We rent hiking gear at mountain stations, and many guests turn back because of their knees.
We want a powered knee exoskeleton for hiking, worn on both legs over trousers. It will be dropped, rained on and set up for a new guest every day.

1. It helps straighten each knee uphill and holds it back downhill, with up to 18 N m at each knee and at least 7 N m for as long as a climb lasts.
2. It follows a leg that swings at 500°/s. With the power off, the guest can still walk home in it.
3. The knee moves freely from straight to 120°, for sitting and squatting. No fault may force it more than 5° past straight.
4. One size fits waists of 800 to 1,000 mm and hip joints 460 to 530 mm above the knee. Staff set it by hand.
5. It stands out no more than 60 mm beside the knee, because paths and seats are narrow.
6. The whole set weighs no more than 2.15 kg with its batteries.
7. It runs for five hours on mixed trail, at a mean draw of 17 W. Batteries can be changed in gloves without the support switching off.
8. One press by a gloved hand ends the assistance on both legs.
9. It works outdoors from -20 to 60 °C and meets IP54.
10. If one leg's equipment is damaged, counter staff take it off and fit a spare without tools.
11. We need 5,000 sets a year, at no more than 650 euros a set ex works without the charger. Processes and suppliers are open.

## Design

## What straps can do to a leg

The machine can push on the leg only through soft contacts. With the thigh contact 150 mm above the knee, 18 N m needs 18 / 0.150 = 120 N. One contact above the knee and one below cannot balance that couple, so each leg gets three:

- behind the thigh, 150 mm up: 120 N
- behind the lower calf, 232 mm down: 120 × (150 + 103) / (232 - 103) = 235 N
- in front of the upper shin, 103 mm down: 120 + 235 = 355 N

Uphill help and downhill braking act in the same direction, so these loads cover both. The thigh contact lies about 80 mm inboard of the knee bearings. It therefore also tilts them, with 120 × 0.080 = 9.6 N m.

## Where the torque comes from

| Choice | Option | At the brief's limits | Result |
|---|---|---|---|
| Motor's place | On the belt, with a cable to a pulley of 45 mm radius | 18 / 0.045 = 400 N in a sheath along the thigh, which rubs and wears | Rejected |
| | At the knee | Only a wire comes down | Chosen |
| Reduction | None | The 8 mm stack grows to 8 × 18 / 2.8 = 51 mm; with 4 mm of windings, 5 of the 60 mm are left for bearings, arm and cover | Rejected |
| | 50:1, small motor | The leg feels the rotor's inertia 2,500 times over | Rejected |
| | 7:1, flat motor | 49 times | Chosen |
| Arm metal | Magnesium | A third lighter, but dearer, and it corrodes where paint is chipped | Rejected on price |
| | Aluminium | Heavier | Chosen |
| Carrying the weight | Rigid hip frame | More joints and mass | Rejected |
| | Webbing from a belt | Folds, and adjusts by hand | Chosen |

## Seven to one inside the stator

The motor is a bought frameless outer-rotor set, 78 mm across the stator. Its 62 mm bore holds the planetary gears, so they and the motor share the same depth. The teeth are 18, 45 and 108 at module 0.5, which gives 1 + 108/18 = 7.

- **Torque:** 2.8 × 7 = 19.6 N m peak, which leaves 1.6 N m for losses. Continuous: 1.3 × 7 = 9.1 N m, rated at 8 after losses.
- **Speed:** 500°/s at the knee is 583 rpm at the rotor.
- **Gears:** each of three planet pins carries 18 / (3 × 0.01575) = 381 N. Sun and planets are case-hardened. The ring is broached from tempered tube and not quenched afterwards, so it stays round.
- **Bearings:** two thin-section bearings, 35 × 44 × 5 mm, sit back to back and take the tilt.
- **Output joint:** if the screws gave no friction, two 3 mm dowels on a 14 mm radius would carry 18 / 0.014 / 2 = 643 N each.

There is no brake, so an unpowered knee swings. The price is that support ends at once if power fails on a descent. The drive board must therefore short the motor's windings for some seconds on stored charge whenever its supply goes, but only while the leg bears weight and bends, since the same brake could trip a swinging one and would hinder a knee that straightens. At 200°/s, or 3.5 rad/s, it gives 3.5 × 18² / 190 = 6 N m, a third of full support, so whether it prevents a fall has to be tested. So has how surely the board tells a loaded leg from a swinging one, as no sensor measures the load. How much charge the board must store has still to be worked out.

## Stopping before the knee does

Two lugs on the shank hub run in a track in the housing. One meets a polyurethane buffer at 0° and at 131°. The other meets metal 2° later. At 18 N m the metal lug takes 18 / 0.0275 = 655 N. Even with contact at its tip, its root bears about 48 MPa.

## Arms that pass in a squat

The thigh arm curls behind the thigh, and a short stub takes the suspender. The shank arm forks to the upper and lower calf. The thigh band is solid, because its load acts inboard and twists it. The shank arm is solid at its neck and partly hollowed further down. The arms bear an estimated 85 to 90 MPa at peak, against a yield of 160, still to be tested.

The cuff shells are lower than their pads, so that they pass each other in a squat. Each cuff swivels ±12° to find the limb. The shin's 355 N comes back through a 25 mm strap, with a metal plate where it meets its post.

## One size, hung from the belt

A suspender carries each leg unit. Its tail runs through a cam buckle and sets the hip 450 to 540 mm above the knee. The hanger swings from 30° back to 120° forward. The belt has a 90 mm tail at each side of its buckle.

## Two packs and one stop

Each pack has six cells: 6 × 3.6 × 2 = 43 Wh. A single large pack would switch the machine off when changed. Two packs feed the bus through ideal diodes, so one can leave its bay while the other works.

At 10 A each they give 2 × 10 × 21.6 = 432 W. Copper losses at full torque are an estimated 190 W a knee. That leaves about 50 W for motion, so uphill the knees have 18 N m only up to about 80°/s. Each leg's 10 A fuse sets the same limit for one knee alone.

Cold or full cells must not take braking current. A chopper then puts it into a 15 ohm resistor: 26² / 15 = 45 W.

The stop button carries only the logic supply, and without that the switches to both legs open. A small 1 A switch is therefore enough, where switching the motor current would need a far larger one.

One flat cable to each leg carries power and a CAN pair. It runs along the belt to a hip plug, hangs in a loop, and goes down under the suspender's sleeve to the pod. No wire crosses the knee.

## What the main pieces are made of

| Pieces | Material | Process | What it asks of the shape |
|---|---|---|---|
| Housing, arms | Aluminium A380 | Die cast, machined, painted | Draft; 0.4 mm of stock on the housing's machined seats |
| Carrier | Aluminium 7075-T6 | Turned, milled | Both bearing seats in one chucking |
| Sun, planets | 16MnCr5 | Hobbed, case-hardened, ground | Run-out for the hob |
| Ring gear | 42CrMo4 | Turned, broached, ground | Teeth open at both ends |
| Retainer, plates, clamp | Aluminium 5052-H32 | Stamped | Flat |
| Pod cover, battery shells | PC-ABS (V0 for the shells) | Injection moulded | Thin, even walls |
| Cuffs, hip plates | PA6 | Injection moulded | Draft |
| Cradle, latches, hanger | PA6-GF30 | Injection moulded | Draft |
| Straps, suspender | Webbing | Laser or die cut | Flat blanks |
| Pads | Foam | Die cut, formed warm | Even thickness |

Both pods are identical. Only the arms and hip plates are handed, which saves tools and spares.

## Putting it together, and the counter

1. Output bearings, retainer, ring gear and stator go into the housing.
2. The carrier follows with its planets, then the rotor, which is pressed together on the bench.
3. Plate, drive board, O-ring and cover close the pod.
4. The thigh arm goes on. The preload shim is gauged from outside, and the shank arm is screwed on over it. The shim can be changed whenever that arm is off.
5. Suspender, cuffs, straps and pads follow.
6. The legs are hung on the belt, which already carries its cradle and stop button. The packs go in last.

At the counter, staff pull the hip plug and draw the suspender's tail out of buckle and hanger. The leg unit is then free.

## Check against the brief

1. **18 N m and 7 N m:** to be tested. The motor and gear ratings cover both, but uphill the supply holds 18 N m only up to about 80°/s. Held without a break, 7 N m costs 190 × (7 / 18)² = 29 W of copper loss a knee, so two packs would last no more than 86.4 / 58 = 1.5 hours, and three 129.6 / 58 = 2.2 hours. Heat in the closed pod, strap seams and bearing tilt are open.
2. **500°/s and walking unpowered:** to be tested.
3. **Knee range:** met, free from 0 to 131°. **Past straight:** to be tested. Metal stops stand at -2° and 133° and bear the peak torque, but the blow of a runaway motor is open. Clearance between the arms at the last stop is only an estimated 1.2 mm.
4. **Fit:** missed on small waists, else to be tested. The buckles set waists of 720 to 1,130 mm and hips 450 to 540 mm above the knee. But the belt is drawn in only at the front, so on an 800 mm waist the hip plates sit some 50 mm too far forward. A buckle behind each hip must take in those 50 mm, with the belt pad parted there and the leads free to bow out.
5. **60 mm beside the knee:** met, where the cushion lies on the knee: 46 mm of pod and hub plus a 4 mm cushion make 50 mm. On a thin leg any gap adds to that, and 10 mm of it use up the slack. How wide it gets has to be measured on thin legs, and the cuffs' pads made to suit.
6. **2.15 kg:** missed. The estimate is 2.47 kg as worn, and 2.47 + 0.24 = 2.71 kg with the spare pack under 7. Magnesium would take about 190 g off the four arms, and more off the housings. The arms alone bring the whole only to 2.52 kg. Would you pay for magnesium and further savings, or accept 2.71 kg?
7. **Five hours:** to be tested, with a spare pack. Two packs last 86.4 / 17 = 5.1 h with new cells, which leaves nothing for age or cold, so aged or cold ones would miss it. Each set therefore goes out with a spare pack, at some cost in weight and price, which makes it 129.6 / 17 = 7.6 h with new cells. Five hours take 5 × 17 = 85 Wh, so the cells may lose a third to age and cold. Whether old ones at -20 °C lose more, and how many packs a long climb takes, has to be tested. If the spare goes in only when the first two are empty, it works alone, and both knees then have only about 13 N m at rest. One of the two must therefore be changed early, while the other still holds charge, and goes back in later for what it has left. How well a fresh and a part-used pack share the load has to be tested. **Battery change:** the bus stays live, but one pack gives both knees only about 13 N m at rest. Use in gloves is to be tested.
8. **One press:** met, by a 24 mm mushroom button, if the belt's tail is tucked in. On waists below about 900 mm a loose tail reaches the button, so a loop is sewn on the belt in front of it, and staff fold the tail into that. On an 800 mm waist 90 + 100 - 8 = 182 mm of tail hang free. Folded in three, they take 61 of the 65 mm between the buckle and the button's base. The button sits in front of the right hip, which suits a left hand less. A press also takes the drive boards' supply away, so a loaded knee that bends is still braked for some seconds, but never driven. Should the press end that too? The drive boards would then have to tell it from a power failure.
9. **IP54 and temperature:** to be tested. O-ring, lip ring, grommet and gaskets are provided. **Drops:** not shown. The pod cover, 1.3 mm thick at its face, and the packs' 1.2 mm shells have to pass drop tests in the cold, or get thicker walls.
10. **Exchange without tools:** met for all that hangs from the hanger, which is itself screwed to the belt. If that breaks, the legs go on a spare belt.
11. **650 euros at 5,000 sets a year:** not costed. Parts, tools and assembly have to be priced at that volume, spare pack included, before release. Aluminium in place of magnesium, common pods, the small stop switch and bought bearings serve it.

The model that follows has neither the braking after a power failure nor the belt's two rear buckles. Both hold up its release. The spare pack isn't drawn, as it is the same as the other two.

design.py (build123d, millimetres) builds the pieces and their assembly, and ends with product, the parts list, where each made piece names the folder of its shop programs. Its other words: bodies: what moves as one, the first standing still; joins: how the copies of a body hold; joints: a tree, each at 0 in the pose drawn; after: joints that move first; holds_by: the pair that keeps a setting, or hand, or load; stops: copies that meet at the end of a range; couples: gears, screws, belts and cables; springs: their two ends; cables: drawn only; order: each copy with the way it comes from, and how far; show: about six seconds of the product at work; stands: false if it is held, hung or bolted down; mounted: what a wall, door or bench holds; comes_out: pulls right out; bends: pressed aside as the other moves; yearly: how many are made in a year; spec: the ratings, loads, sizes and flows of such a product; drives: what moves each axis; tolerances: datums, sizes and fits that matter, by piece. Part 1 of 4:

FILE: design.py
"""Powered knee exoskeleton for hiking: two leg units that hang from a battery belt."""

import functools
import math

from build123d import *


# A leg's frame has its origin on the knee axis at the back of the pod: X forward on the right leg and back on the left, Y up the limb, Z away from the leg.
# A cuff's frame has its origin on its swivel: X toward the limb, Y toward the other leg, Z along the limb.

# Stance
HIP_HEIGHT = 715  # above the lowest strap
HIP_HALF = 172  # from the wearer's middle to the back of a pod
THIGH_LENGTH = 500  # from the knee axis to the hanger's swivel
BELT_TILT = 10
STANCE = {"right": (1, 16, 30, 10), "left": (-1, -46, 56, 0)}  # hand, thigh behind upright, bend of the knee, swivel of the lower cuff
KNEE_RANGE = (-2, 133)  # 135° between the metal stops; the buffers are met 2° before each, so at a straight knee
HIP_RANGE = (-30, 120)  # forward of the belt's upright
CUFF_SWING = 12

# Pod: levels along the knee axis and radii
POD_R, POD_RISE = 49.5, 12  # the upper half is drawn out toward the thigh arm
BACK, FLOOR, LEDGE, SPIGOT_TOP, POST_TOP, FACE = 6.6, 7.9, 15.6, 19.5, 35.8, 46
COVER_WALL, FACE_WALL = 1.6, 1.3  # at the seal, and above it
SEAL_CORD, GLAND, GROOVE_W, SEAL_SEAT = 1.5, 1.1, 2, 16.6  # the O-ring is squeezed by 0.4 and fills four fifths of its groove
SKIRT_R = POD_R - COVER_WALL
SPIGOT_R, GROOVE_R, ROOM_R = SKIRT_R - 0.15, SKIRT_R - GLAND, 45.5  # spigot and groove are milled
COVER_ROWS = [(15.7, 49.5, 61.5), (23, 49.3, 61.2), (30.5, 49, 60.2), (36, 48.6, 58.4), (39.5, 48.1, 56), (42.5, 47.2, 52.7), (44.6, 45.4, 48.6), (45.6, 43, 44.9), (FACE, 40, 41)]  # level, radius, top
COVER_ROOM_ROWS = [(14.7, 47.93, 59.93), (20.5, 47.87, 59.87), (24, 47.8, 59.6), (30.2, 47.6, 58.8), (35.5, 47.3, 57.2), (39, 46.8, 54.9), (41.8, 46.1, 51.8), (43.5, 44.7, 48), (44.3, 42.7, 44.6), (FACE - FACE_WALL, 39.9, 40.9)]
LIGHT_D, LIGHT_PITCH, LIGHT_Y, LIGHTS = 1.8, 5.2, 54, 4
LIGHT_GUIDE_BASE, LIGHT_PLAY = POST_TOP + 0.6, 0.16
COVER_SCREW_R, COVER_SCREW_ANGLES, COVER_SCREW_SEAT, SEAL_WASHER_T = 44.7, (12, 168, 235, 305), 13.6, 0.5
POST_R, POST_ANGLES = 44.5, (45, 135, 205, 335)
TRACK_R, TRACK_TOP = (24.4, 30.6), 16.5  # the lugs' track: the stop lug runs in its lower half, the buffer lug in its upper
STOP_LUG, BUFFER_LUG, LUG_TOP, LUG_DRAFT = 22, 10, 11.3, 1.5  # degrees of the track that a lug takes
SHOULDER_BACK, BUFFER_SQUEEZE = 4.5, 2  # degrees: where a shoulder ends above the level of the axis; how far a buffer gives
KNEE_HALF, KNEE_MIDDLE = (KNEE_RANGE[1] - KNEE_RANGE[0]) / 2, sum(KNEE_RANGE) / 2
PRY_ANGLES, PRY_W, PRY_R = (188, 352), 10, 48.3  # notches in the housing's rim, under the cover's skirt
M2_THREAD, M2_DRILLED, M3_THREAD, M3_DRILLED, M4_THREAD, M4_DRILLED = 4.7, 5.4, 6.4, 7.4, 6.3, 7.5  # depths of blind tapped holes
STOCK = 0.4  # left on a die casting where it is machined
LEAD, REAMER_ROOM, GLUE_PLAY = 0.3, 0.6, 0.04  # lead-in chamfers; drilled beyond a reamed depth; off a glued seat
PRESS, SLIP = 0.02, 0.05  # off a bore that grips, and added to one that slips over a pin: more than the pins' and the holes' scatter together

# Output bearings: two 6707, back to back. The shim between the outer rings is picked so that the retainer clamps them, STACK_PROUD above the shelf.
# The preload shim is gauged last, from outside: with 100 N on the lower inner ring, it equals the step from that ring to the carrier's face, to 0.005.
# The hub then seats on the carrier with 50 to 180 N on the balls, whatever the bearings' play and the seats' depths.
BEARING_BORE, BEARING_D, BEARING_W, BEARING_SEAT = 35, 44, 5, 8
STACK_SHIM, STACK_PROUD, PRELOAD_SHIM = 0.5, 0.1, 0.6
BEARING_TOP, HUB_FACE = BEARING_SEAT + 2 * BEARING_W + STACK_SHIM, BEARING_SEAT - PRELOAD_SHIM
SHELF = BEARING_TOP - STACK_PROUD
SHOULDER_D = 41.5
RETAINER_T, RETAINER_D, RETAINER_SCREW_R, RETAINER_SCREW_ANGLES = 1.5, 54, 24.2, (45, 135, 225, 315)

# Planetary stage, 7:1
MODULE, SUN_TEETH, PLANET_TEETH, RING_TEETH, PLANETS = 0.5, 18, 45, 108, 3
RATIO = 1 + RING_TEETH / SUN_TEETH
BACKLASH = 0.03  # off each tooth
ORBIT = MODULE * (SUN_TEETH + PLANET_TEETH) / 2
CARRIER_R, CARRIER_FACE, PILLAR_TOP, CAP_T = 20, 22, 30.3, 2.5
NEEDLE_D, NEEDLE_W, NEEDLE_PLAY = 8, 8, 0.02  # HK0408: pressed into an N6 bore, it runs on an h5 pin with 0.01 to 0.03 of play
PLANET_W, PLANET_HUB_W, PLANET_HUB_D, PLANET_BORE = 6, NEEDLE_W, 10.4, NEEDLE_D - 0.01
PLANET_LEVEL = (CARRIER_FACE + PILLAR_TOP - PLANET_HUB_W) / 2
PLANET_POCKET_D, CARRIER_MOUTH_D, CARRIER_NECK_D, CARRIER_SHOULDER_D, CARRIER_STEP = 24.5, 21, 12, 38, BEARING_TOP + 0.5
PLANET_HOLE_D, PLANET_HOLE_R, PLANET_HOLES, PLANET_WEB = 4, 7.3, 8, 2
PLANET_RIM_D = 4 * PLANET_HOLE_R - PLANET_HUB_D
PLANET_PIN_D, PLANET_PIN_L, PLANET_PIN_SEAT, PLANET_PIN_HOLE = 4, 12.8, 19.5, 3.97
PLANET_PIN_PILOT, PLANET_PIN_FLOOR, PLANET_PIN_REAMED = 3.8, BEARING_TOP + 0.8, 19.8  # flat floors leave a wall over the output bearings' shoulder; only a pin's chamfer goes below the reamed depth
CAP_SOCKET, CAP_VENT_D = 1.9, 2.5  # the pins end in stepped holes
CARRIER_HOLE_D, CARRIER_HOLE_R = 7.5, 12.25
CARRIER_HOLES = [((30, 150, 210, 330), HUB_FACE, 19.5), ((90, 270), CARRIER_FACE, 14.6)]  # angles, from, to
RING_D, RING_COLLAR_D, RING_TEETH_FROM, RING_TOP = 59, 56.2, 22.9, 29.4
RING_PIN_R, PIN_D, PIN_L = 28.3, 2, 6
RING_SEAT_D, RING_NOTCH, RING_FEET = RING_D - GLUE_PLAY, (PIN_D + 0.2, PIN_L / 2 + 0.3), 27  # of the collar, two feet are left beyond that x
FLANGE_R, FLANGE_SCREWS, FLANGE_SEAT, DOWEL_D, DOWEL_L = 14, 6, 4.2, 3, 8  # six M3 and two dowels on a 28 circle

# Motor: frameless outer rotor, 36 slots, 42 poles
STATOR_BORE, STATOR_D, STATOR_SEAT, STACK, WINDING = 62, 78, 21.5, 8, 2
STATOR_PLAY = 0.08  # for its adhesive
AIR_GAP, MAGNET_T, ROTOR_D, ROTOR_FROM, MAGNET_TOP, ROTOR_TOP = 0.35, 1.5, 84, 21, 30, 33.7
RIM_BORE = STATOR_D + 2 * (AIR_GAP + MAGNET_T)
WEB_TOP, WEB_T, WEB_SPOKES, SPOKE_W, WEB_WINDOW_R = 34.7, 1.5, 6, 5, (13.5, 37.2)
SHAFT_D, SHAFT_BEARING_D, SHAFT_BEARING_W = 7, 14, 3.5  # two 687
SHAFT_BEARING_SEAT = SHAFT_BEARING_D - 0.01  # N7
SHAFT_END, SUN_FROM, SUN_TO, SHAFT_TOP = 11.5, 21, 29.7, 34.7
SPLINE_D, ROTOR_BORE, ROTOR_HUB_D = 9.2, 8.05, 14  # the sun's teeth run on through the rotor's hub with their tips ground down; their flanks bear 14 MPa at the peak torque
WAVE_SPRING = (7.4, 9.2, 2)  # as fitted; it is 4 high when free, and preloads the rotor bearings with 27 N
SHAFT_TIP = SHAFT_END - WAVE_SPRING[2]
BUSH_D, BUSH_BORE, BUSH_L, SPACER_L = SHAFT_BEARING_D - 0.1, 12, SHAFT_END - HUB_FACE - 0.1, SUN_FROM - SHAFT_END - 2 * SHAFT_BEARING_W
ENCODER_MAGNET_D, ENCODER_MAGNET_H = 8, 2

# Boards
PLATE_T, PLATE_R, PAD_T, BOARD_T = 1, 35, 2.5, 1.2
STANDOFF_D, STANDOFF_L = 3.2, 3
BOARD_LEVEL = POST_TOP + STANDOFF_L  # which squeezes the thermal pad by a fifth
BOARD_R, BOARD_FOOT, BOARD_TAB_R, BOARD_TAB_HALF = 40, 32.5, 50, 35
BOARD_SCREW_R, BOARD_SCREW_ANGLES, BOARD_PROPS = 31, (15, 165, 225, 315), [(-8.2, 44), (8.2, 44)]
PLUG_R, SMALL_PLUG_R, PHASE_PLUG_ANGLE, SENSOR_PLUG_ANGLE, THERMISTOR_PLUG_ANGLE = 46, 47, 108.5, 73, 62  # the sockets hang under the board's tab
FENCE_R, FENCE_END, FENCE_TOP = (42.5, 44.7), 79, 35  # at its foot; from a post to the leg plug, it keeps the two small leads off the rotor
CLIP_R, CLIP_ANGLES, LEAD_CLIP = 38, (318, 352, 26), (6, 6, 3.4)  # hold those leads on the floor
LEG_PLUG, PHASE_PLUG, SOCKET_H, SOCKET_DEPTH = (14, 5.4), (11.4, 5.2), 9, 6  # XT30 2+2 and MR30
LEG_PINS = [(-4.4, 0), (0.6, 0), (4.9, 1), (4.9, -1)]  # XT30 2+2: the power pins 5 apart, the signal pair beside them
SENSOR_PLUG, THERMISTOR_PLUG, SMALL_PLUG_H = (6.8, 3.4), (4.3, 3.4), 5.7  # 1.25 mm pitch
ROOF, NEST_TOP, PHASE_LEAD_D, PHASE_LEAD_LEVEL = 15.2, 17.2, 1.9, 17.4  # over the thigh arm's pocket; 1.3 mm² leads
SENSOR_LEVEL, SENSOR_T, SENSOR_R, SENSOR_HALF, SENSOR_SCREW_R, SENSOR_SCREW_ANGLES = 14, 1, (33, 43.6), 27, 38.3, (249, 291)
HALL_R, LEAD_R, LEAD_ANGLE = 36.2, 41.2, 275
MAGNET_HALF = 78  # two pole pairs; a pair is 1.5 rotor turns long, so it tells the turns apart
CABLE_D, CABLE_W = 2.5, 7  # a flat cable: two cores of 1 mm² and the CAN pair
GROMMET_WALL, GROMMET_FLANGE, GROMMET_FLANGE_T, GROMMET_RECESS = 1, 1.1, 1.2, 1

# A wrap is (level of the inner face, where it starts to curl, radius); it curls round the limb by WRAP_ANGLE.
# A row is (rear edge x, y, front edge x, y, height of the crown), with x unrolled along the wrap.
WRAP_ANGLE = 85
THIGH_WRAP = (7.3, -31, 54)  # in a squat the band lies in the notch between the shank arm's wing and tail, clear of both
THIGH_BAND = [(-21, 52, 15, 52, 8.3), (-23, 66, 13, 70, 7.9), (-31, 81, 6, 96, 7.1), (-41, 95, -10, 113, 6.5), (-51, 108, -28, 126, 6.2), (-66, 122, -51, 144, 5.8), (-84, 133, -75, 157, 5.6), (-109, 137, -107, 163, 5.5), (-136, 137, -136, 163, 5.5)]
THIGH_STUB = [(-6, 52, 20, 52, 9.6), (-7, 66, 17, 66, 9.6), (-9, 80, 14, 80, 9.2), (-10, 100, 12, 100, 8.4), (-11, 118, 11, 118, 7.6), (-12, 134, 12, 134, 7)]
THIGH_BLEND = [(-27, 122, -31, 112, 3), (-19, 120, -20, 107, 4), (-13.5, 121, -8, 110, 4.4), (-11.5, 125, -5, 121, 3.6), (-10.8, 131, -6, 131, 2)]  # rounds the fork
THIGH_SWIVEL = (-136, 150)
STUB_BAY = (11, 107, 28, 78, 13)  # middle, across, along, slant; behind it the neck is solid, for the torsion
LUG_HALF, LUG_FROM, LUG_FACE = 29.5, 37, 13.6
LUG_SCREWS = [(-24.5, 42.5), (-12.5, 52), (12.5, 52), (24.5, 42.5)]
LUG_BAYS, LUG_BAY = [(-14.2, 42.4), (14.2, 42.4)], (8.6, 6.6)
FLOOR_RIBS, RIB_W, RIB_ROOT = [(55, 47), (90, 40.5), (125, 47)], 3.6, 3  # angle and reach; they tie the arm's pocket to the housing's drum
LUG_SCREW_SEAT, LUG_BOSS_D = 9.7, 7.4
CLAMP_SCREWS = [(-6, 84), (6, 84), (-6, 104), (6, 104)]
CLAMP_THREAD, CLAMP_DRILLED, CABLE_GRIP = 3.5, 4.3, 0.3
CLAMP_T, CLAMP_W, CLAMP_FROM, CLAMP_TO, CLAMP_TONGUE = 1.2, 19, 76, 110, 11
SHANK_WRAP = (0, -8, 55)
SHANK_SPINE = [(-15, -14, 30, -14, 6), (-9, -44, 31, -44, 6), (-14, -69, 19, -76, 7), (-25, -100, 2, -111, 7.8), (-40, -138, -16, -147, 10.3), (-58, -171, -34.5, -181, 10.2), (-76, -198, -54, -210, 8.1), (-91, -214, -78, -234, 6.1), (-102, -219, -102, -245, 5.5)]
SHANK_WING = [(-1, -62, -1, -100, 3), (-14, -67, -14, -124, 4.2), (-28, -72, -28, -143, 5.6), (-44, -77, -44, -137, 6.8), (-64, -84, -64, -125, 6.8), (-84, -89, -84, -118, 6), (-102, -90, -102, -116, 5.5)]
CALF_SWIVEL, LOWER_SWIVEL = (-102, -103), (-102, -232)
SHANK_BROW = [(-7, -50, 12, -55, 4), (-11.5, -59, 5, -72, 5.7), (-18, -66, -8, -84, 6.2), (-30, -72.5, -24, -92, 6.5), (-46, -78.5, -42, -96, 7), (-62, -86, -60, -98, 5.2)]  # the ridge along the wing's upper edge
SHANK_BLEND = [(-66, -121, -58, -110, 4.4), (-58, -128.5, -46, -113, 6.6), (-50.5, -134.5, -33, -121, 7.6), (-47, -141, -26, -135, 8.2), (-47.5, -148, -30, -154, 7.4), (-49.5, -158, -39, -164, 4.4)]  # rounds the notch under the wing
SHANK_BAYS = [(11, -83, 19, 24, -22), (-5, -112, 26, 30, -22)]  # neck, wing and tail are so deep that they bear 85 MPa at the peak torque
SHANK_FLUTE = [(x - half, y, x + half, y, deep) for x, y, half, deep in ((-13, -114, 4, 0.3), (-20.5, -127, 7.5, 1.9), (-29, -142.5, 8, 2.5), (-46.8, -176, 7.5, 2.4), (-56.3, -191, 7.5, 1.5), (-67, -205, 4, 0.2))]  # cores the tail out from the limb's side
ARM_WALL, ARM_LAND, STUB_WALL, SPINE_FLANK, TAIL_CROWN = 1.8, 3, 1.5, 1.55, 2.8
HUB_R, HUB_TOP, HUB_WEB, GATE_PAD = 36, 6.2, (3.6, 4.8), 0.3
HUB_BAYS = [(2, 72), (76, 152), (159, 240)]  # solid toward the neck and under the lugs

# Cuffs and straps. An oval is (rear radius, side radius); its front radius closes it.
CUFF_FLAT, CUFF_WALL, CUFF_BOSS, CUFF_BOSS_D, CUFF_GAP = 14, 1.8, 2, 26, 0.1
CUFF_FACE = CUFF_GAP + CUFF_BOSS + CUFF_WALL
THIGH_OVAL, CALF_OVAL, LOWER_OVAL = (52, 158), (36, 122), (36, 102)
THIGH_CUFF, CALF_CUFF, LOWER_CUFF = (46, 56, 92), (34, 38, 52), (40, 56, 76)  # half girth, height of the shell, height of its pad
WEBBING, CLOTH_T, WIDE, NARROW, FOAM, THIN_FOAM = 1, 0.4, 50, 25, 5, 4
POST_D, POST_L, SHORT_POST_L, CALF_POST_L, STOP_PIN_R, TIP_T = 7, 5, 3, 7, 9.5, 5.3
STRAP_PLATE, STRAP_PLATE_T, CALF_FOAM = (22, 26), 2, 8  # along the calf strap and across it
LOCK_R, LOCK_EASE, LOCK_FLAT, LOCK_GRIP, TAIL_GAP = 1.2, 3, 2, 8, 0.1  # a strap's way through a ladder lock: round its bar, down, and out under its grip
CORD_D, CORD_HALF = 2, 20
SHIN_PAD_FROM, SHIN_PAD_TO, SHIN_PAD_H, SHIN_PAD_DROP = 72, 276, 102, 3
SUSPENDER_W, SUSPENDER_TO, SLEEVE_TO, TAIL_W, TAIL_END, TAIL_SLANT = 30, 386, 366, 20, 301, 9
ADJUSTER_X, ADJUSTER_Y, TAIL_LAP, FOLD_R = -5.7, 410, 24, 2.9  # the hip may lie 450 to 540 above the knee
BIGHT, BIGHT_FROM = {"right": 82, "left": 72}, 428  # how far the leg cable's loop hangs back in this stance, and its lower run. 240 of cable are free; 192 reach the hip at 540
HANGER_T, HANGER_HEAD_R, HANGER_BAR, HANGER_BAR_SIZE, HANGER_SIDE, HANGER_PEG_D = 2.8, 10.5, 31, (5.5, 3.6), 4.5, 4.5
HIP_PLATE_T, HIP_PLATE_WEB, HIP_WINDOW, HIP_WINDOW_AT = 3, 1.8, (19, 34), (4.5, 37)
HIP_PLUG_D, HIP_PLUG_WAIST, HIP_PLUG_X, HIP_PLUG_Y, HIP_PLUG_L, CLIP_Y, CLIP_L, CLIP_T, CLIP_BITE = 11.5, 10, 15, 32, 23, 43, 7, 1.4, 0.45

BELT_W, BELT_REAR_R, BELT_SIDE, BELT_FRONT_R, BELT_ABOVE = 38, 85, 46, 110, 58
BELT_HALF = HIP_HALF + THIGH_WRAP[0] - HIP_PLATE_T
BELT_BACK = BELT_HALF - BELT_REAR_R
BELT_BUCKLE_SPAN, BELT_TAIL, BELT_PAD_H, KEEPER_W = 46, 90, 50, 12  # it fits waists of 720 to 1130
BELT_LOOP_W, BELT_LOOP_R, BELT_LOOP_AHEAD = 10, 2.5, 24  # has room for the belt's tail, folded in three; ahead of the stop button's middle
STOP_W, STOP_CORNER, STOP_FLOOR, STOP_H, STOP_WALL, STOP_FLANGE = 24, 6, 1.4, 15.5, 1.4, 34  # a 14 mm socket has room inside
STOP_BUSH, STOP_FLAT, STOP_HEAD_D, STOP_LEAD_D, STOP_NOTCH_W, STOP_LEAD_GRIP = 12, 11.2, 24, 2.4, 5.4, 0.3
CELL_D, CELL_L, CELL_PITCH, CELLS, FIRST_CELL, POLE_D, POLE_H = 18.3, 50, 18.5, 6, 21.5, 9, 0.3  # 18500
PACK_W, PACK_L, PACK_T, PACK_SEAM, PACK_WALL, PACK_BEVEL = 58, 125, 21.2, 12.6, 1.2, (4, 1.7)
KEY_X, KEY_W, KEY_H, KEY_L = 24.5, 1.2, 3, 47  # a rib on the lid, which lets a pack into its bay one way only
GUIDE_X, GUIDE_Y, GUIDE_L, GUIDE_H = 18, 43.5, 7, 0.45  # pads that take up a bay's draft at its mouth
VENT, VENT_D, PACK_LEAD_D = (-17, 8), 1.5, 2  # 1.5 mm² leads
LATCH_Y, LATCH_LAND, LATCH_STAND = 28, 2.7, 4  # the pivot above the pack's foot; its land beyond the pack's face; the pivot beyond the land
LATCH_W, LATCH_UNDER, LATCH_T, LATCH_SWING, LATCH_PIN_L = 10, 1.6, 2, 7, 16
LATCH_BORE = PIN_D + 0.2
CATCH_Y, CATCH_W, CATCH_T, CATCH_BITE, CATCH_PLAY, CATCH_SLOPE = -18, 7, 3.2, 1.2, 0.2, 0.35  # from the pivot; its underside slopes as its path does
BUTTON_Y, BUTTON_D, SPRING_D, SPRING_WIRE, SPRING_SEAT, SPRING_PRESET = 13, 14, 6.5, 0.6, -LATCH_STAND - 0.8, 3.3
GUARD_X, GUARD_T = 8.5, 1.2  # a cheek each side of the button
SOCKET_W, SOCKET_T, SOCKET_L, SOCKET_FLANGE, BLADE_PITCH = 18, 8, 9, 3, 3
BLADES = ("plus", "minus", "thermistor", "minus", "plus")  # the same from either end, and no plus beside the thermistor
BAY_PLAY, BAY_DEPTH, CRADLE_WALL, BAY_DIVIDER, TRAY_DEPTH, CRADLE_CORNER = 0.1, 50, 1.5, 2.6, 15.2, 3
PACK_X = (PACK_W + BAY_DIVIDER) / 2 + BAY_PLAY
CRADLE_W = 2 * (PACK_X + BAY_PLAY + CRADLE_WALL) + PACK_W
CRADLE_T = PACK_T + 2 * (BAY_PLAY + CRADLE_WALL)
EAR_T, EAR_SEAT, EAR_X, EAR_Z, CRADLE_DROP = 2.5, 2, 68, (19, 39), 29
BELT_BOARD_LEVEL, BELT_BOARD_SIZE = -10.2, (117, 20.8)
LEAD_PADS_X, TWIN_HOLES = 52, (-2.3, 4.2)  # where the belt's leads are soldered; the right hip's lead and the stop's, side by side
GASKET_T, GASKET_SQUEEZED, GASKET_W = 1, 0.7, 3.5
PLUG_GASKET_T, PLUG_GASKET_SQUEEZED = 2, 1.3
BAY_WINDOW = (48, 38)  # open to the floor, so that a bay drains
LID_SCREWS = [(-46, 6.5), (-15, -6.5), (15, -6.5), (46, 6.5)]


# ---------------------------------------------------------------- outlines and cutters


def polar(radius, angle):
    return radius * math.cos(math.radians(angle)), radius * math.sin(math.radians(angle))


def around(radius, angles):
    return [polar(radius, a) for a in angles]


def evenly(count, first=0):
    return [first + 360 * k / count for k in range(count)]


def profile(*points):
    """A half section (radius, level), to be revolved about Z."""
    with BuildSketch(Plane.XZ) as half:
        with BuildLine():
            Polyline(*points, close=True)
        make_face()
    return half.sketch


def egg(radius, level, top=None):
    """The pod's outline: half a circle below, and above it a flatter arc each side and a tighter one at the top."""
    rise = top - radius if top else POD_RISE
    side, crest = 5 / 3 * rise, 7 / 4 * rise  # the centres of those arcs, from the axis
    turn = math.degrees(math.atan2(crest, side))
    flank = lambda hand, angle: Vector(hand * (polar(radius + side, angle)[0] - side), polar(radius + side, angle)[1], level)
    arcs = [(flank(-1, 0), Vector(0, -radius, level), flank(1, 0)), (flank(1, 0), flank(1, turn / 2), flank(1, turn)),
            (flank(1, turn), Vector(0, radius + rise, level), flank(-1, turn)), (flank(-1, turn), flank(-1, turn / 2), flank(-1, 0))]
    return Face(Wire([Edge.make_three_point_arc(*points) for points in arcs]))


def sector(inner, outer, start, end, level=0.0):
    with BuildSketch(Plane.XY.offset(level)) as shape:
        with BuildLine():
            ThreePointArc(*around(outer, (start, (start + end) / 2, end)))
            Line(polar(outer, end), polar(inner, end))
            ThreePointArc(*around(inner, (end, (start + end) / 2, start)))
            Line(polar(inner, start), polar(outer, start))
        make_face()
    return shape.sketch


def wedge(inner, outer, start, end, base, tip, draft=1.5):
    """A sector of a ring at the level base, which narrows toward the level tip."""
    inset = abs(tip - base) * math.tan(math.radians(draft))
    turn = math.degrees(2 * inset / (inner + outer))
    return Solid.make_loft([sector(inner, outer, start, end, base).wire(), sector(inner + inset, outer - inset, start + turn, end - turn, tip).wire()], ruled=True)


def cone(radius, start, end, draft=1.5):
    """A boss or core pin with that radius at start, which narrows toward end."""
    tip = radius - abs(end - start) * math.tan(math.radians(draft))
    return Solid.revolve(profile((0, start), (radius, start), (tip, end), (0, end)).face(), 360, Axis.Z)


def tapped(size, pitch, face, thread, drilled):
    """A blind tapped hole from the level face: thread and full drill diameter end at those levels."""
    core, way = (size - pitch) / 2, math.copysign(1, drilled - face)
    return Solid.revolve(profile((0, face), (size / 2, face), (size / 2, thread), (core, thread), (core, drilled), (0, drilled + way * 0.36 * core)).face(), 360, Axis.Z)


def lead_in(d, face, way):
    """The chamfer at the mouth of a hole that runs that way from the level face."""
    return Solid.revolve(profile((0, face), (d / 2 + LEAD, face), (0, face + way * (d / 2 + LEAD))).face(), 360, Axis.Z)


def tooth_points(teeth, inside=False):
    """For each tooth, three points up one involute flank and three down the other. A ring gear's gaps are drawn as teeth."""
    pitch = MODULE * teeth / 2
    base = pitch * math.cos(math.radians(20))
    low, high = (pitch - 0.9 * MODULE, pitch + 1.25 * MODULE) if inside else (max(pitch - 1.25 * MODULE, base), pitch + MODULE)
    roll = lambda r: math.tan(math.acos(base / r)) - math.acos(base / r)
    half = lambda r: math.degrees((math.pi * MODULE / 2 + (BACKLASH if inside else -BACKLASH)) / (2 * pitch) + roll(pitch) - roll(r))
    flank = [(r, half(r)) for r in (low, (low + high) / 2, high)]
    return [[(r, a - h) for r, h in flank] + [(r, a + h) for r, h in flank[::-1]] for a in evenly(teeth)]


def gear(teeth, level, inside=False):
    rows = tooth_points(teeth, inside)
    root = rows[0][0][0] if inside else MODULE * (teeth / 2 - 1.25)
    at = lambda r, a: Vector(*polar(r, a), level)
    edges = []
    for tooth, following in zip(rows, rows[1:] + rows[:1]):
        gap = [at(*tooth[5]), at(*following[0])]
        if root < tooth[0][0] - 0.01:
            gap[1:1] = [at(root, tooth[5][1]), at(root, following[0][1])]
        edges += [Edge.make_three_point_arc(*(at(*p) for p in tooth[:3])), Edge.make_line(at(*tooth[2]), at(*tooth[3])), Edge.make_three_point_arc(*(at(*p) for p in tooth[3:]))]
        edges += [Edge.make_line(a, b) for a, b in zip(gap, gap[1:])]
    return Face(Wire(edges))


def rounded_box(width, depth, corner, levels, at=(0, 0)):
    """A drafted box through levels (z, how far its sides stand in)."""
    with BuildPart() as box:
        for z, inset in levels:
            with BuildSketch(Plane.XY.offset(z)):
                with Locations(at):
                    RectangleRounded(width - 2 * inset, depth - 2 * inset, max(corner - inset, 0.3))
        loft(ruled=True)
    return box.part


# ---------------------------------------------------------------- arms


def wrapped(wrap, x, y, height):
    """The point that lies height above (x, y) of a wrap."""
    level, start, radius = wrap
    if x >= start:
        return Vector(x, y, level + height)
    turn = min((start - x) / radius, math.radians(WRAP_ANGLE))
    straight = start - x - radius * turn
    return Vector(start - (radius + height) * math.sin(turn) - straight * math.cos(turn), y, level - radius + (radius + height) * math.cos(turn) - straight * math.sin(turn))


def swivel_seat(wrap, spot):
    """The cuff's frame on the inner face of an arm's tip."""
    return Plane(wrapped(wrap, *spot, 0), x_dir=wrapped(wrap, *spot, -1) - wrapped(wrap, *spot, 0), z_dir=(0, 1, 0))


def limb_side(wrap):
    """All that lies on the limb's side of a wrap."""
    start, curl = wrap[1], wrap[2] * math.radians(WRAP_ANGLE)
    a, b, c, d, e = (wrapped(wrap, x, -400, 0) for x in (150, start, start - curl / 2, start - curl, start - curl - 120))
    corner = Vector(a.X, -400, e.Z)
    rim = [Edge.make_line(a, b), Edge.make_three_point_arc(b, c, d), Edge.make_line(d, e), Edge.make_line(e, corner), Edge.make_line(corner, a)]
    return Solid.extrude(Face(Wire(rim)), (0, 800, 0))


def nosed(rows, length=13):
    """Rows with a round tip added."""
    x, y0, _, y1, height = rows[-1]
    middle, half = (y0 + y1) / 2, (y1 - y0) / 2
    return rows + [(x - length * along, middle - half * wide, x - length * along, middle + half * wide, height * high) for along, wide, high in ((0.4, 0.93, 0.96), (0.7, 0.74, 0.82), (0.9, 0.48, 0.62), (1, 0.26, 0.42))]


def even(rows, step=7):
    """Rows at even steps, on curves that pass through the given ones and never overshoot them."""
    runs = [max(math.dist(a[:2], b[:2]), math.dist(a[2:4], b[2:4])) for a, b in zip(rows, rows[1:])]
    rates = [[(v - u) / h for u, v in zip(a, b)] for a, b, h in zip(rows, rows[1:], runs)]
    slopes = [rates[0], *([2 * p * q / (p + q) if p * q > 0 else 0 for p, q in zip(a, b)] for a, b in zip(rates, rates[1:])), rates[-1]]
    out, count = [], round(sum(runs) / step)
    for i in range(count + 1):
        s, k = i * sum(runs) / count, 0
        while k < len(runs) - 1 and s > runs[k]:
            s, k = s - runs[k], k + 1
        t, h = s / runs[k], runs[k]
        out.append([(1 + 2 * t) * (1 - t) ** 2 * a + t * (1 - t) ** 2 * h * p + t * t * (3 - 2 * t) * b + t * t * (t - 1) * h * q for a, b, p, q in zip(rows[k], rows[k + 1], slopes[k], slopes[k + 1])])
    return out


def crowned(wrap, rows, wall=0.0, land=0.0, flank=1.45, sunk=1.0, step=7, full=2.0):
    """A band with a crowned back, lofted along a wrap and sunk into it. flank is the slope of its edges, full the least power of its crown; wall and land give the hollow under it."""
    sections = []
    for x0, y0, x1, y1, height in even(rows, step):
        half = math.dist((x0, y0), (x1, y1)) / 2
        power = max(full, flank * half / height)
        high, share = height - wall, 1 - land / half
        reach = (1 + sunk / high) ** (1 / power)
        spot = lambda t, n: wrapped(wrap, (x0 + x1 + t * share * (x1 - x0)) / 2, (y0 + y1 + t * share * (y1 - y0)) / 2, n)
        across = [reach * math.sin(1.2 * k / 6) / math.sin(1.2) for k in range(-6, 7)]
        back = Edge.make_spline([spot(t, high * (1 - abs(t) ** power)) for t in across], parameters=list(range(13)))
        under = Edge.make_spline([spot(t, -sunk) for t in across[::-1]], parameters=list(range(13)))
        sections.append(Wire([back, under]))
    return Solid.make_loft(sections)


def bays(rows):
    """Drafted blocks; the gaps between them leave ribs in an arm's hollow."""
    return [Pos(x, y) * Rot(0, 0, slant) * rounded_box(across, along, 3, [(-22, -0.5), (22, 1)]) for x, y, across, along, slant in rows]


def swivel_holes(wrap, spot):
    """The countersunk hole for a cuff's screw, and the hole for its stop pin."""
    along = swivel_seat(wrap, spot).location * Rot(0, -90, 0)
    screw = Solid.revolve(profile((0, -1), (2.25, -1), (2.25, TIP_T - 2.23), (5.48, TIP_T + 1), (0, TIP_T + 1)).face(), 360, Axis.Z)
    return [along * screw, along * Pos(0, -STOP_PIN_R, -1) * Solid.make_cylinder((DOWEL_D - PRESS) / 2, 9)]


def lug(play, start, end):
    """The thigh arm's root, or with play its pocket in the housing."""
    lean = 0.035 * (LUG_FACE - start)
    return rounded_box(2 * LUG_HALF, 40, 5, [(start, -play - lean), (end, -play)], at=(0, LUG_FROM + 20))


def round_leg_plug(more, levels):
    """A drafted block that stands so much outside the leg plug."""
    return rounded_box(*(size + 2 * more for size in LEG_PLUG), 1.3 + more, levels, at=(0, PLUG_R))


@functools.cache
def thigh_arm_casting():
    level = THIGH_WRAP[0]
    with BuildPart() as stub_room:
        add(crowned(THIGH_WRAP, [(x0, y0 + 2, x1, y1 + 2, h) for x0, y0, x1, y1, h in THIGH_STUB], STUB_WALL, 2, flank=3, sunk=1.5))
        add(bays([STUB_BAY]), mode=Mode.INTERSECT)
        add(rounded_box(CABLE_W + 0.8, 76, 2, [(level - 1, 0), (level + CABLE_D + 0.4, 0.2)], at=(0, PLUG_R + 37)))
        add(rounded_box(CABLE_W, 14, 2, [(level - 1, 0), (level + CABLE_D + 0.2, 0.2)], at=(5, CLAMP_FROM - 1.5)))  # opens the duct into the bay without a feather edge
        with Locations(*CLAMP_SCREWS):
            add(cone(2.6, 20, level - 3, 2), mode=Mode.SUBTRACT)
        add(rounded_box(40, 1.6, 0.5, [(level + CABLE_D - CABLE_GRIP, 0), (22, -0.4)], at=(0, (CLAMP_FROM + CLAMP_TO) / 2)), mode=Mode.SUBTRACT)  # a rib that grips the cable
    with BuildPart() as root:
        add(lug(0, level, LUG_FACE))
        loft([egg(POD_R - 1, level - 1), egg(POD_R - 1.3, LUG_FACE + 1)], ruled=True, mode=Mode.INTERSECT)
    with BuildPart() as arm:
        add(crowned(THIGH_WRAP, nosed(THIGH_BAND)))
        add(crowned(THIGH_WRAP, THIGH_STUB, flank=3, sunk=1.3))
        add(crowned(THIGH_WRAP, THIGH_BLEND, sunk=0.7, step=3))
        add(limb_side(THIGH_WRAP), mode=Mode.SUBTRACT)
        loft([egg(POD_R + 0.4, LUG_FACE - 0.3), egg(POD_R + 0.8, LUG_FACE + 12)], ruled=True, mode=Mode.SUBTRACT)  # the neck butts against the cover
        add(root.part)
        add(stub_room.part, mode=Mode.SUBTRACT)  # the cable's duct
        add(round_leg_plug(0.3, [(level - 1, -0.2), (LUG_FACE + 1, 0)]), mode=Mode.SUBTRACT)  # guides the leg plug
        add(round_leg_plug(GROMMET_WALL + GROMMET_FLANGE + 0.3, [(LUG_FACE - GROMMET_RECESS, 0), (LUG_FACE + 1, -0.1)]), mode=Mode.SUBTRACT)
        with Locations(*LUG_SCREWS):
            add(cone(4.1, level - 1, LUG_SCREW_SEAT, 3), mode=Mode.SUBTRACT)
        add([rounded_box(*LUG_BAY, 2, [(level - 1, 0), (LUG_FACE - 2.4, 0.25)], at=spot) for spot in LUG_BAYS], mode=Mode.SUBTRACT)
    return arm.part


@functools.cache
def make_thigh_arm_right():
    level = THIGH_WRAP[0]
    with BuildPart() as arm:
        add(thigh_arm_casting())
        with Locations(*[(x, y, LUG_FACE) for x, y in LUG_SCREWS]):
            Cylinder(4.5 / 2, 10, mode=Mode.SUBTRACT)
        with Locations(*CLAMP_SCREWS):
            add(tapped(2, 0.4, level, level + CLAMP_THREAD, level + CLAMP_DRILLED), mode=Mode.SUBTRACT)
        add(swivel_holes(THIGH_WRAP, THIGH_SWIVEL), mode=Mode.SUBTRACT)
    return arm.part


def make_thigh_arm_left():
    with BuildPart() as arm:
        add(make_thigh_arm_right())
        mirror(about=Plane.YZ, mode=Mode.REPLACE)
    return arm.part


@functools.cache
def shank_arm_casting():
    low, high = HUB_WEB
    with BuildPart() as spine_room:
        add(bays(SHANK_BAYS))
        add(crowned(SHANK_WRAP, SHANK_SPINE, ARM_WALL, ARM_LAND, SPINE_FLANK, sunk=1.5), mode=Mode.INTERSECT)
    with BuildPart() as hub_room:
        for start, end in HUB_BAYS:
            add(wedge(19.2, HUB_R - 1.6, start, end, -1, low, 4))
    with BuildPart() as arm:
        add(crowned(SHANK_WRAP, nosed(SHANK_SPINE), flank=SPINE_FLANK, sunk=0.9, full=TAIL_CROWN))
        add(crowned(SHANK_WRAP, nosed(SHANK_WING), sunk=1.1, step=5))
        add(crowned(SHANK_WRAP, SHANK_BROW, flank=1, sunk=0.7, step=5))
        add(crowned(SHANK_WRAP, SHANK_BLEND, sunk=0.6, step=3))
        add(limb_side(SHANK_WRAP), mode=Mode.SUBTRACT)
        add(cone(HUB_R, 0, HUB_TOP, 2))  # hub
        add(cone(HUB_R - 1.4, HUB_TOP + 1, high, 3), mode=Mode.SUBTRACT)
        add(rounded_box(3, 16, 1, [(0, 0), (2.4, 0.08)], at=(HUB_R + GATE_PAD - 1.5, 0)))  # takes the gate
        add(cone(19.3, high, HUB_FACE + STOCK, 2))  # bears on the carrier and on the preload shim
        for middle, span in ((270 + KNEE_MIDDLE, STOP_LUG), (90 + KNEE_MIDDLE, BUFFER_LUG)):
            add(wedge(TRACK_R[0] + 0.7, TRACK_R[1] - 0.7, middle - span / 2, middle + span / 2, high, LUG_TOP, LUG_DRAFT))
        add(hub_room.part, mode=Mode.SUBTRACT)
        add(cone(17.5, -1, FLANGE_SEAT, 3), mode=Mode.SUBTRACT)
        add(cone(5.6, HUB_FACE + 1, FLANGE_SEAT + 1.5, 5), mode=Mode.SUBTRACT)  # clears the shaft screw; its rim holds the rotor bearings in, through their bush
        add(spine_room.part, mode=Mode.SUBTRACT)
        add(crowned(SHANK_WRAP, SHANK_FLUTE, flank=0, sunk=0.8), mode=Mode.SUBTRACT)
    return arm.part


@functools.cache
def make_shank_arm_right():
    with BuildPart() as arm:
        add(shank_arm_casting())
        with BuildSketch(Plane.XY.offset(HUB_FACE)):
            Circle(21)
        extrude(amount=1, mode=Mode.SUBTRACT)
        with BuildSketch():
            with PolarLocations(FLANGE_R, FLANGE_SCREWS):
                Circle(3.4 / 2)
            with PolarLocations(FLANGE_R, 2, 90):
                Circle((DOWEL_D + SLIP) / 2)
        extrude(amount=HUB_FACE, mode=Mode.SUBTRACT)
        with PolarLocations(FLANGE_R, 2, 90):
            add(lead_in(DOWEL_D + SLIP, HUB_FACE, -1), mode=Mode.SUBTRACT)
        add(swivel_holes(SHANK_WRAP, CALF_SWIVEL) + swivel_holes(SHANK_WRAP, LOWER_SWIVEL), mode=Mode.SUBTRACT)
    return arm.part


def make_shank_arm_left():
    with BuildPart() as arm:
        add(make_shank_arm_right())
        mirror(about=Plane.YZ, mode=Mode.REPLACE)
    return arm.part


# ---------------------------------------------------------------- pod


def cover_body(rows):
    return Solid.make_loft([egg(radius, level, top).outer_wire() for level, radius, top in even(rows, 2.5)])


def light_spots():
    return [((k - (LIGHTS - 1) / 2) * LIGHT_PITCH, LIGHT_Y) for k in range(LIGHTS)]


@functools.cache
def make_pod_cover():
    with BuildPart() as room:
        add(cover_body(COVER_ROOM_ROWS))
        with Locations(*[Rot(0, 0, a) for a in COVER_SCREW_ANGLES]):  # screw bosses
            add(rounded_box(8, 3.8, 1.8, [(SPIGOT_TOP, 0), (FACE, -0.25)], at=(COVER_SCREW_R + 2.1, 0)), mode=Mode.SUBTRACT)
        for x, y in BOARD_PROPS:  # back the drive board while the leg plug is pushed in
            add(rounded_box(1.3, 4, 0.5, [(BOARD_LEVEL + BOARD_T + 0.2, 0), (FACE, -0.06)], at=(x, y)), mode=Mode.SUBTRACT)
    with BuildPart() as cover:
        add(cover_body(COVER_ROWS))
        add(room.part, mode=Mode.SUBTRACT)
        loft([egg(SKIRT_R + 0.6, LEDGE), egg(SKIRT_R - 0.3, SEAL_SEAT + 0.6)], ruled=True, mode=Mode.SUBTRACT)  # leads the O-ring in
        with Locations(*around(COVER_SCREW_R, COVER_SCREW_ANGLES)):
            add(cone(0.88, SPIGOT_TOP, SPIGOT_TOP + 10, 0.5), mode=Mode.SUBTRACT)
        with Locations(*[(x, y, FACE - 5) for x, y in light_spots()]):
            Cylinder(LIGHT_D / 2, 10, mode=Mode.SUBTRACT)
    return cover.part


def make_light_guide():
    with BuildPart() as pegs:
        with Locations(*light_spots()):
            add(cone((LIGHT_D - LIGHT_PLAY) / 2, LIGHT_GUIDE_BASE + 0.5, FACE, 0.5))
        add(cover_body(COVER_ROWS), mode=Mode.INTERSECT)
    with BuildPart() as guide:
        add(rounded_box(LIGHTS * LIGHT_PITCH, 4.6, 1, [(LIGHT_GUIDE_BASE, 0), (FACE, 0.2)], at=(0, LIGHT_Y - 1)))
        add(Pos(0, 0, -0.05) * cover_body(COVER_ROOM_ROWS), mode=Mode.INTERSECT)
        add(pegs.part)
    return guide.part


def track_draft(height):
    """Degrees of the track that a drafted face loses over that height."""
    return math.degrees(height * math.tan(math.radians(LUG_DRAFT)) / (sum(TRACK_R) / 2))


STOP_FACE = KNEE_HALF + STOP_LUG / 2 - track_draft(SHELF - HUB_WEB[1])  # from the track's lowest point
BUFFER_SEAT = SHOULDER_BACK - track_draft(SHELF - BACK)
BUFFER_ANGLE = 90 - KNEE_HALF + BUFFER_SQUEEZE - BUFFER_LUG / 2 + track_draft(BACK - HUB_WEB[1]) - BUFFER_SEAT


def on_tab(angle, radius=PLUG_R):
    """A socket's frame, with X along the board's rim."""
    return Rot(0, 0, angle - 90) * Pos(0, radius)


def ribbed_drum():
    """The ribs have round roots, and stand as high as the shelf, which takes their pull: they bear 70 MPa at the peak torque."""
    drum, top, knee = TRACK_R[1] + 2, STATOR_SEAT + STOCK, SHELF + 0.5
    with BuildPart() as part:
        with BuildSketch(Plane.XY.offset(BACK)) as plan:
            Circle(drum)
            for angle, reach in FLOOR_RIBS:
                with Locations(Rot(0, 0, angle)):
                    Rectangle(reach, RIB_W, align=(Align.MIN, Align.CENTER))
            fillet([v for v in plan.vertices() if math.hypot(v.X, v.Y) < drum + 0.01 and v.Y > 1], RIB_ROOT)
        extrude(amount=top - BACK, taper=1.5)
        with BuildSketch(Plane.XZ) as side:
            Polygon((0, BACK), (POD_R, BACK), (POD_R, SHELF), (drum - 0.45, knee), (drum - 0.55, top), (0, top), align=None)
            fillet([v for v in side.vertices() if abs(v.Y - knee) < 0.01], 1.8)
        revolve(axis=Axis.Z, mode=Mode.INTERSECT)
    return part.part

@functools.cache
def housing_casting():
    """The base of the pod."""
    inner, outer = TRACK_R
    with BuildPart() as room:
        loft([egg(ROOM_R - 0.6, FLOOR), egg(ROOM_R + 0.1, SPIGOT_TOP + 1)], ruled=True)
        add(rounded_box(2 * LUG_HALF + 3.6, 44, 6, [(BACK, -0.3), (ROOF, 0)], at=(0, LUG_FROM + 20.2)), mode=Mode.SUBTRACT)
        with Locations(*around(COVER_SCREW_R + 0.5, COVER_SCREW_ANGLES)):
            add(cone(4.6, BACK, LEDGE, 2), mode=Mode.SUBTRACT)
            add(cone(2.9, BACK, SPIGOT_TOP + 2, 1.5), mode=Mode.SUBTRACT)
        with Locations(*around(SENSOR_SCREW_R, SENSOR_SCREW_ANGLES)):
            add(cone(2.5, BACK, SENSOR_LEVEL, 2), mode=Mode.SUBTRACT)
        with Locations(*[Pos(x, y) * Rot(0, 0, math.degrees(math.atan2(y - 1.5 * POD_RISE, x))) for x, y in LUG_SCREWS]):  # bosses for the thigh arm's screws, run into the wall
            add(rounded_box(3 * LUG_BOSS_D, LUG_BOSS_D, 3.5, [(LUG_FACE + 1, 0), (SPIGOT_TOP + 2, 0.25)], at=(LUG_BOSS_D, 0)), mode=Mode.SUBTRACT)
    with BuildPart() as track:
        revolve(profile((inner - 0.1, BACK - 1), (outer + 0.1, BACK - 1), (outer - 0.3, TRACK_TOP), (inner + 0.3, TRACK_TOP)), Axis.Z)
        with Locations(*around(RETAINER_SCREW_R, RETAINER_SCREW_ANGLES)):
            add(cone(2.4, SHELF, LUG_TOP + 0.5, 3), mode=Mode.SUBTRACT)
        for start, end in ((270 + STOP_FACE, 360 + SHOULDER_BACK), (180 - SHOULDER_BACK, 270 - STOP_FACE)):  # shoulders: the stop lug meets one side, the other backs a buffer
            add(wedge(inner - 2, outer + 2, start, end, SHELF, BACK - 2, LUG_DRAFT), mode=Mode.SUBTRACT)
    with BuildPart() as housing:
        loft([egg(45.4, BACK), egg(46.3, BACK + 0.9), egg(46.7, LEDGE - 2.6), egg(POD_R - 0.05, LEDGE - 1.2), egg(POD_R, LEDGE)], ruled=True)
        loft([egg(SPIGOT_R + STOCK, LEDGE), egg(SPIGOT_R + STOCK - 0.15, SPIGOT_TOP)], ruled=True)
        add(room.part, mode=Mode.SUBTRACT)
        add(ribbed_drum())
        add(cone(STATOR_BORE / 2 + STOCK + 0.2, STATOR_SEAT + STOCK, STATOR_SEAT + STACK))
        revolve(profile((0, 0), (SHOULDER_D / 2 - STOCK - 0.4, 0), (SHOULDER_D / 2 - STOCK, BEARING_SEAT + STOCK), (BEARING_D / 2 - STOCK - 0.3, BEARING_SEAT + STOCK), (BEARING_D / 2 - STOCK + 0.1, SHELF + STOCK),
                        (RING_D / 2 - STOCK - 0.3, SHELF + STOCK), (RING_D / 2 - STOCK + 0.1, POST_TOP), (0, POST_TOP)), Axis.Z, mode=Mode.SUBTRACT)
        with Locations(*[Rot(0, 0, a) for a in POST_ANGLES]):
            add(rounded_box(3.4, 6, 1.2, [(FLOOR - 0.5, -0.45), (POST_TOP, 0)], at=(POST_R - 0.05, 0)))
        add(wedge(*FENCE_R, POST_ANGLES[0] + 1.5, FENCE_END, FLOOR - 0.4, FENCE_TOP, 1.1))
        add(on_tab(PHASE_PLUG_ANGLE) * rounded_box(*(size + 2.2 for size in PHASE_PLUG), 2, [(LUG_FACE + 1, -0.1), (NEST_TOP, 0)], at=(-1, 1.5)))  # two walls place the phase plug under its socket
        add(on_tab(PHASE_PLUG_ANGLE) * rounded_box(*(size + 1.2 for size in PHASE_PLUG), 1.3, [(ROOF, 0), (SPIGOT_TOP, -0.1)], at=(0.45, -0.45)), mode=Mode.SUBTRACT)
        add(track.part, mode=Mode.SUBTRACT)
        add(lug(0.15, BACK - 1, LUG_FACE), mode=Mode.SUBTRACT)
        with Locations(*[Rot(0, 0, a) for a in COVER_SCREW_ANGLES]):  # room for the heads of the cover's screws
            add(rounded_box(10, 5, 2.4, [(BACK - 1, -0.3), (COVER_SCREW_SEAT, 0)], at=(COVER_SCREW_R + 2.6, 0)), mode=Mode.SUBTRACT)
        with Locations(*[Rot(0, 0, a) for a in PRY_ANGLES]):
            add(rounded_box(6, PRY_W, 1, [(BACK, -0.3), (LEDGE + 0.1, 0)], at=(PRY_R + 3, 0)), mode=Mode.SUBTRACT)
        add(round_leg_plug(GROMMET_WALL, [(LUG_FACE - 1, -0.05), (ROOF + 0.5, 0.05)]), mode=Mode.SUBTRACT)
    return housing.part


def spigot_stock():
    """What is milled off the spigot: its land, which centres the cover, a lead-in, and the O-ring's groove."""
    with BuildPart() as stock:
        extrude(egg(POD_R + 1, LEDGE), amount=SPIGOT_TOP + 1 - LEDGE, dir=(0, 0, 1))
        extrude(egg(GROOVE_R, LEDGE), amount=SPIGOT_TOP + 1 - LEDGE, dir=(0, 0, 1), mode=Mode.SUBTRACT)
        extrude(egg(SPIGOT_R, LEDGE), amount=SEAL_SEAT - LEDGE, dir=(0, 0, 1), mode=Mode.SUBTRACT)
        loft([egg(SPIGOT_R, SEAL_SEAT + GROOVE_W), egg(SPIGOT_R, SPIGOT_TOP - LEAD), egg(SPIGOT_R - 2 * LEAD, SPIGOT_TOP + LEAD)], ruled=True, mode=Mode.SUBTRACT)
    return stock.part


@functools.cache
def make_housing():
    lead, top = LEAD, STATOR_SEAT + STACK
    with BuildPart() as housing:
        add(housing_casting())
        revolve(profile((0, 0), (SHOULDER_D / 2, 0), (SHOULDER_D / 2, BEARING_SEAT), (BEARING_D / 2, BEARING_SEAT), (BEARING_D / 2, SHELF - lead), (BEARING_D / 2 + lead, SHELF),
                        (RING_D / 2, SHELF), (RING_D / 2, top - lead), (RING_D / 2 + lead, top), (0, top)), Axis.Z, mode=Mode.SUBTRACT)
        seat = (STATOR_BORE - STATOR_PLAY) / 2
        revolve(profile((seat, STATOR_SEAT), (seat + 3, STATOR_SEAT), (seat + 3, top), (seat - lead, top), (seat, top - lead)), Axis.Z, mode=Mode.SUBTRACT)
        add(spigot_stock(), mode=Mode.SUBTRACT)
        with Locations(*around(RETAINER_SCREW_R, RETAINER_SCREW_ANGLES)):
            add(tapped(2, 0.4, SHELF, SHELF - M2_THREAD, SHELF - M2_DRILLED), mode=Mode.SUBTRACT)
        with Locations(*around(POST_R, POST_ANGLES)):
            add(tapped(2, 0.4, POST_TOP, POST_TOP - M2_THREAD, POST_TOP - M2_DRILLED), mode=Mode.SUBTRACT)
        with Locations(*around(SENSOR_SCREW_R, SENSOR_SCREW_ANGLES)):
            add(tapped(2, 0.4, SENSOR_LEVEL, SENSOR_LEVEL - M2_THREAD, SENSOR_LEVEL - M2_DRILLED), mode=Mode.SUBTRACT)
        with Locations(*around(RING_PIN_R, (0, 180))):
            add(tapped(PIN_D, 0.1, SHELF, SHELF - PIN_L / 2, SHELF - PIN_L / 2 - REAMER_ROOM), mode=Mode.SUBTRACT)
        with BuildSketch(Plane.XY.offset(LUG_FACE - 1)):
            with Locations(*LUG_SCREWS):
                Circle(4 / 2)
            with Locations(*around(COVER_SCREW_R, COVER_SCREW_ANGLES)):
                Circle(2.4 / 2)
        extrude(amount=10, mode=Mode.SUBTRACT)
    return housing.part


def make_grommet():
    """Seals the leg plug in the housing's floor; the thigh arm squeezes its flange"""
    under = LUG_FACE - GROMMET_FLANGE_T
    with BuildPart() as grommet:
        add(round_leg_plug(GROMMET_WALL + 0.1, [(LUG_FACE, 0), (ROOF, 0.08)]))
        add(round_leg_plug(GROMMET_WALL + GROMMET_FLANGE, [(under, 0.05), (LUG_FACE, 0)]))
        add(round_leg_plug(0, [(under, -0.3), (LUG_FACE, 0.1), (ROOF, 0.14)]), mode=Mode.SUBTRACT)
    return grommet.part


def make_stop_buffer():
    """Polyurethane block at an end of the buffer lug's track; the metal stop lets it give an eighth of its length"""
    with BuildPart() as buffer:
        add(wedge(TRACK_R[0] + 0.05, TRACK_R[1] - 0.05, -BUFFER_ANGLE / 2, BUFFER_ANGLE / 2, BACK, TRACK_TOP, LUG_DRAFT))
    return buffer.part


def make_bearing_retainer():
    """Holds the outer rings of the output bearings"""
    with BuildPart() as retainer:
        with BuildSketch():
            Circle(RETAINER_D / 2)
            Circle(SHOULDER_D / 2, mode=Mode.SUBTRACT)
            with Locations(*around(RETAINER_SCREW_R, RETAINER_SCREW_ANGLES)):
                Circle(2.4 / 2, mode=Mode.SUBTRACT)
        extrude(amount=RETAINER_T)
    return retainer.part


@functools.cache
def make_ring_gear():
    """Fixed ring of the planetary stage. It slides into the housing on retaining compound, and is turned until its notches drop over the pins
    It is broached from tube that is sold tempered to 30 HRC and is never quenched, so it stays round; its flanks bear 450 MPa at the peak torque."""
    r = RING_SEAT_D / 2
    with BuildPart() as ring:
        revolve(profile((RING_COLLAR_D / 2, SHELF), (r - 0.3, SHELF), (r, SHELF + 0.5), (r, RING_TOP), (25, RING_TOP), (25, RING_TEETH_FROM), (RING_COLLAR_D / 2, RING_TEETH_FROM)), Axis.Z)
        extrude(gear(RING_TEETH, SHELF, inside=True), amount=RING_TOP - SHELF, dir=(0, 0, 1), mode=Mode.SUBTRACT)
        with Locations((0, 0, SHELF)):
            Box(RING_D + 2, RING_NOTCH[0], 2 * RING_NOTCH[1], mode=Mode.SUBTRACT)
            Box(2 * RING_FEET, RING_D + 2, 2 * (RING_TEETH_FROM - SHELF), mode=Mode.SUBTRACT)
    return ring.part


@functools.cache
def make_planet():
    """Case-hardened; its needles run in a drawn cup of their own, so the case need only suit the teeth"""
    step = (PLANET_HUB_W - PLANET_W) / 2
    with BuildPart() as planet:
        extrude(gear(PLANET_TEETH, step), amount=PLANET_W, dir=(0, 0, 1))
        with BuildSketch():
            Circle(PLANET_HUB_D / 2)
        extrude(amount=PLANET_HUB_W)
        revolve(profile((0, 0), (PLANET_BORE / 2 + 0.3, 0), (PLANET_BORE / 2, 0.3), (PLANET_BORE / 2, PLANET_HUB_W - 0.3), (PLANET_BORE / 2 + 0.3, PLANET_HUB_W), (0, PLANET_HUB_W)), Axis.Z, mode=Mode.SUBTRACT)
        for side in (-1, 1):
            with BuildSketch(Plane.XY.offset((PLANET_HUB_W + side * PLANET_WEB) / 2)):
                Circle(PLANET_RIM_D / 2)
                Circle(PLANET_HUB_D / 2, mode=Mode.SUBTRACT)
            extrude(amount=side * PLANET_W, mode=Mode.SUBTRACT)
        with PolarLocations(PLANET_HOLE_R, PLANET_HOLES):
            Hole(PLANET_HOLE_D / 2, depth=10)
    return planet.part


@functools.cache
def make_sun_shaft():
    """The sun pinion on the rotor's shaft. The step in its teeth is the rotor's shoulder"""
    r, spline, tips, end = SHAFT_D / 2, SPLINE_D / 2, MODULE * (SUN_TEETH / 2 + 2), SHAFT_TIP
    with BuildPart() as shaft:
        extrude(gear(SUN_TEETH, SUN_FROM), amount=SHAFT_TOP - SUN_FROM, dir=(0, 0, 1))
        revolve(profile((spline, SUN_TO), (tips, SUN_TO), (tips, SHAFT_TOP), (spline - LEAD, SHAFT_TOP), (spline, SHAFT_TOP - LEAD)), Axis.Z, mode=Mode.SUBTRACT)
        revolve(profile((0, end), (r - LEAD, end), (r, end + LEAD), (r, SUN_FROM), (0, SUN_FROM)), Axis.Z)
        add(tapped(4, 0.7, end, end + M4_THREAD, SUN_TO), mode=Mode.SUBTRACT)
    return shaft.part


def outer_ring_sleeve(length):
    with BuildPart() as sleeve:
        with BuildSketch():
            Circle(BUSH_D / 2)
            Circle(BUSH_BORE / 2, mode=Mode.SUBTRACT)
        extrude(amount=length)
    return sleeve.part


def make_rotor_spacer():
    """Between the outer rings of the rotor bearings. The bore centres it, and the lower bearing is pressed home on it"""
    return outer_ring_sleeve(SPACER_L)


def make_bearing_bush():
    """Between the shank hub and the outer ring of the lower rotor bearing"""
    return outer_ring_sleeve(BUSH_L)


def make_lip_ring():
    """Stretched over the shank hub's boss; its lip runs on the housing's back"""
    low = HUB_WEB[1]
    with BuildPart() as ring:
        revolve(profile((18.85, low), (21, low), (21, low + 0.4), (23.4, BACK - 0.6), (23.4, BACK + 0.3), (22.9, BACK + 0.3), (20.4, low + 1.3), (18.85, low + 1.3)), Axis.Z)
    return ring.part
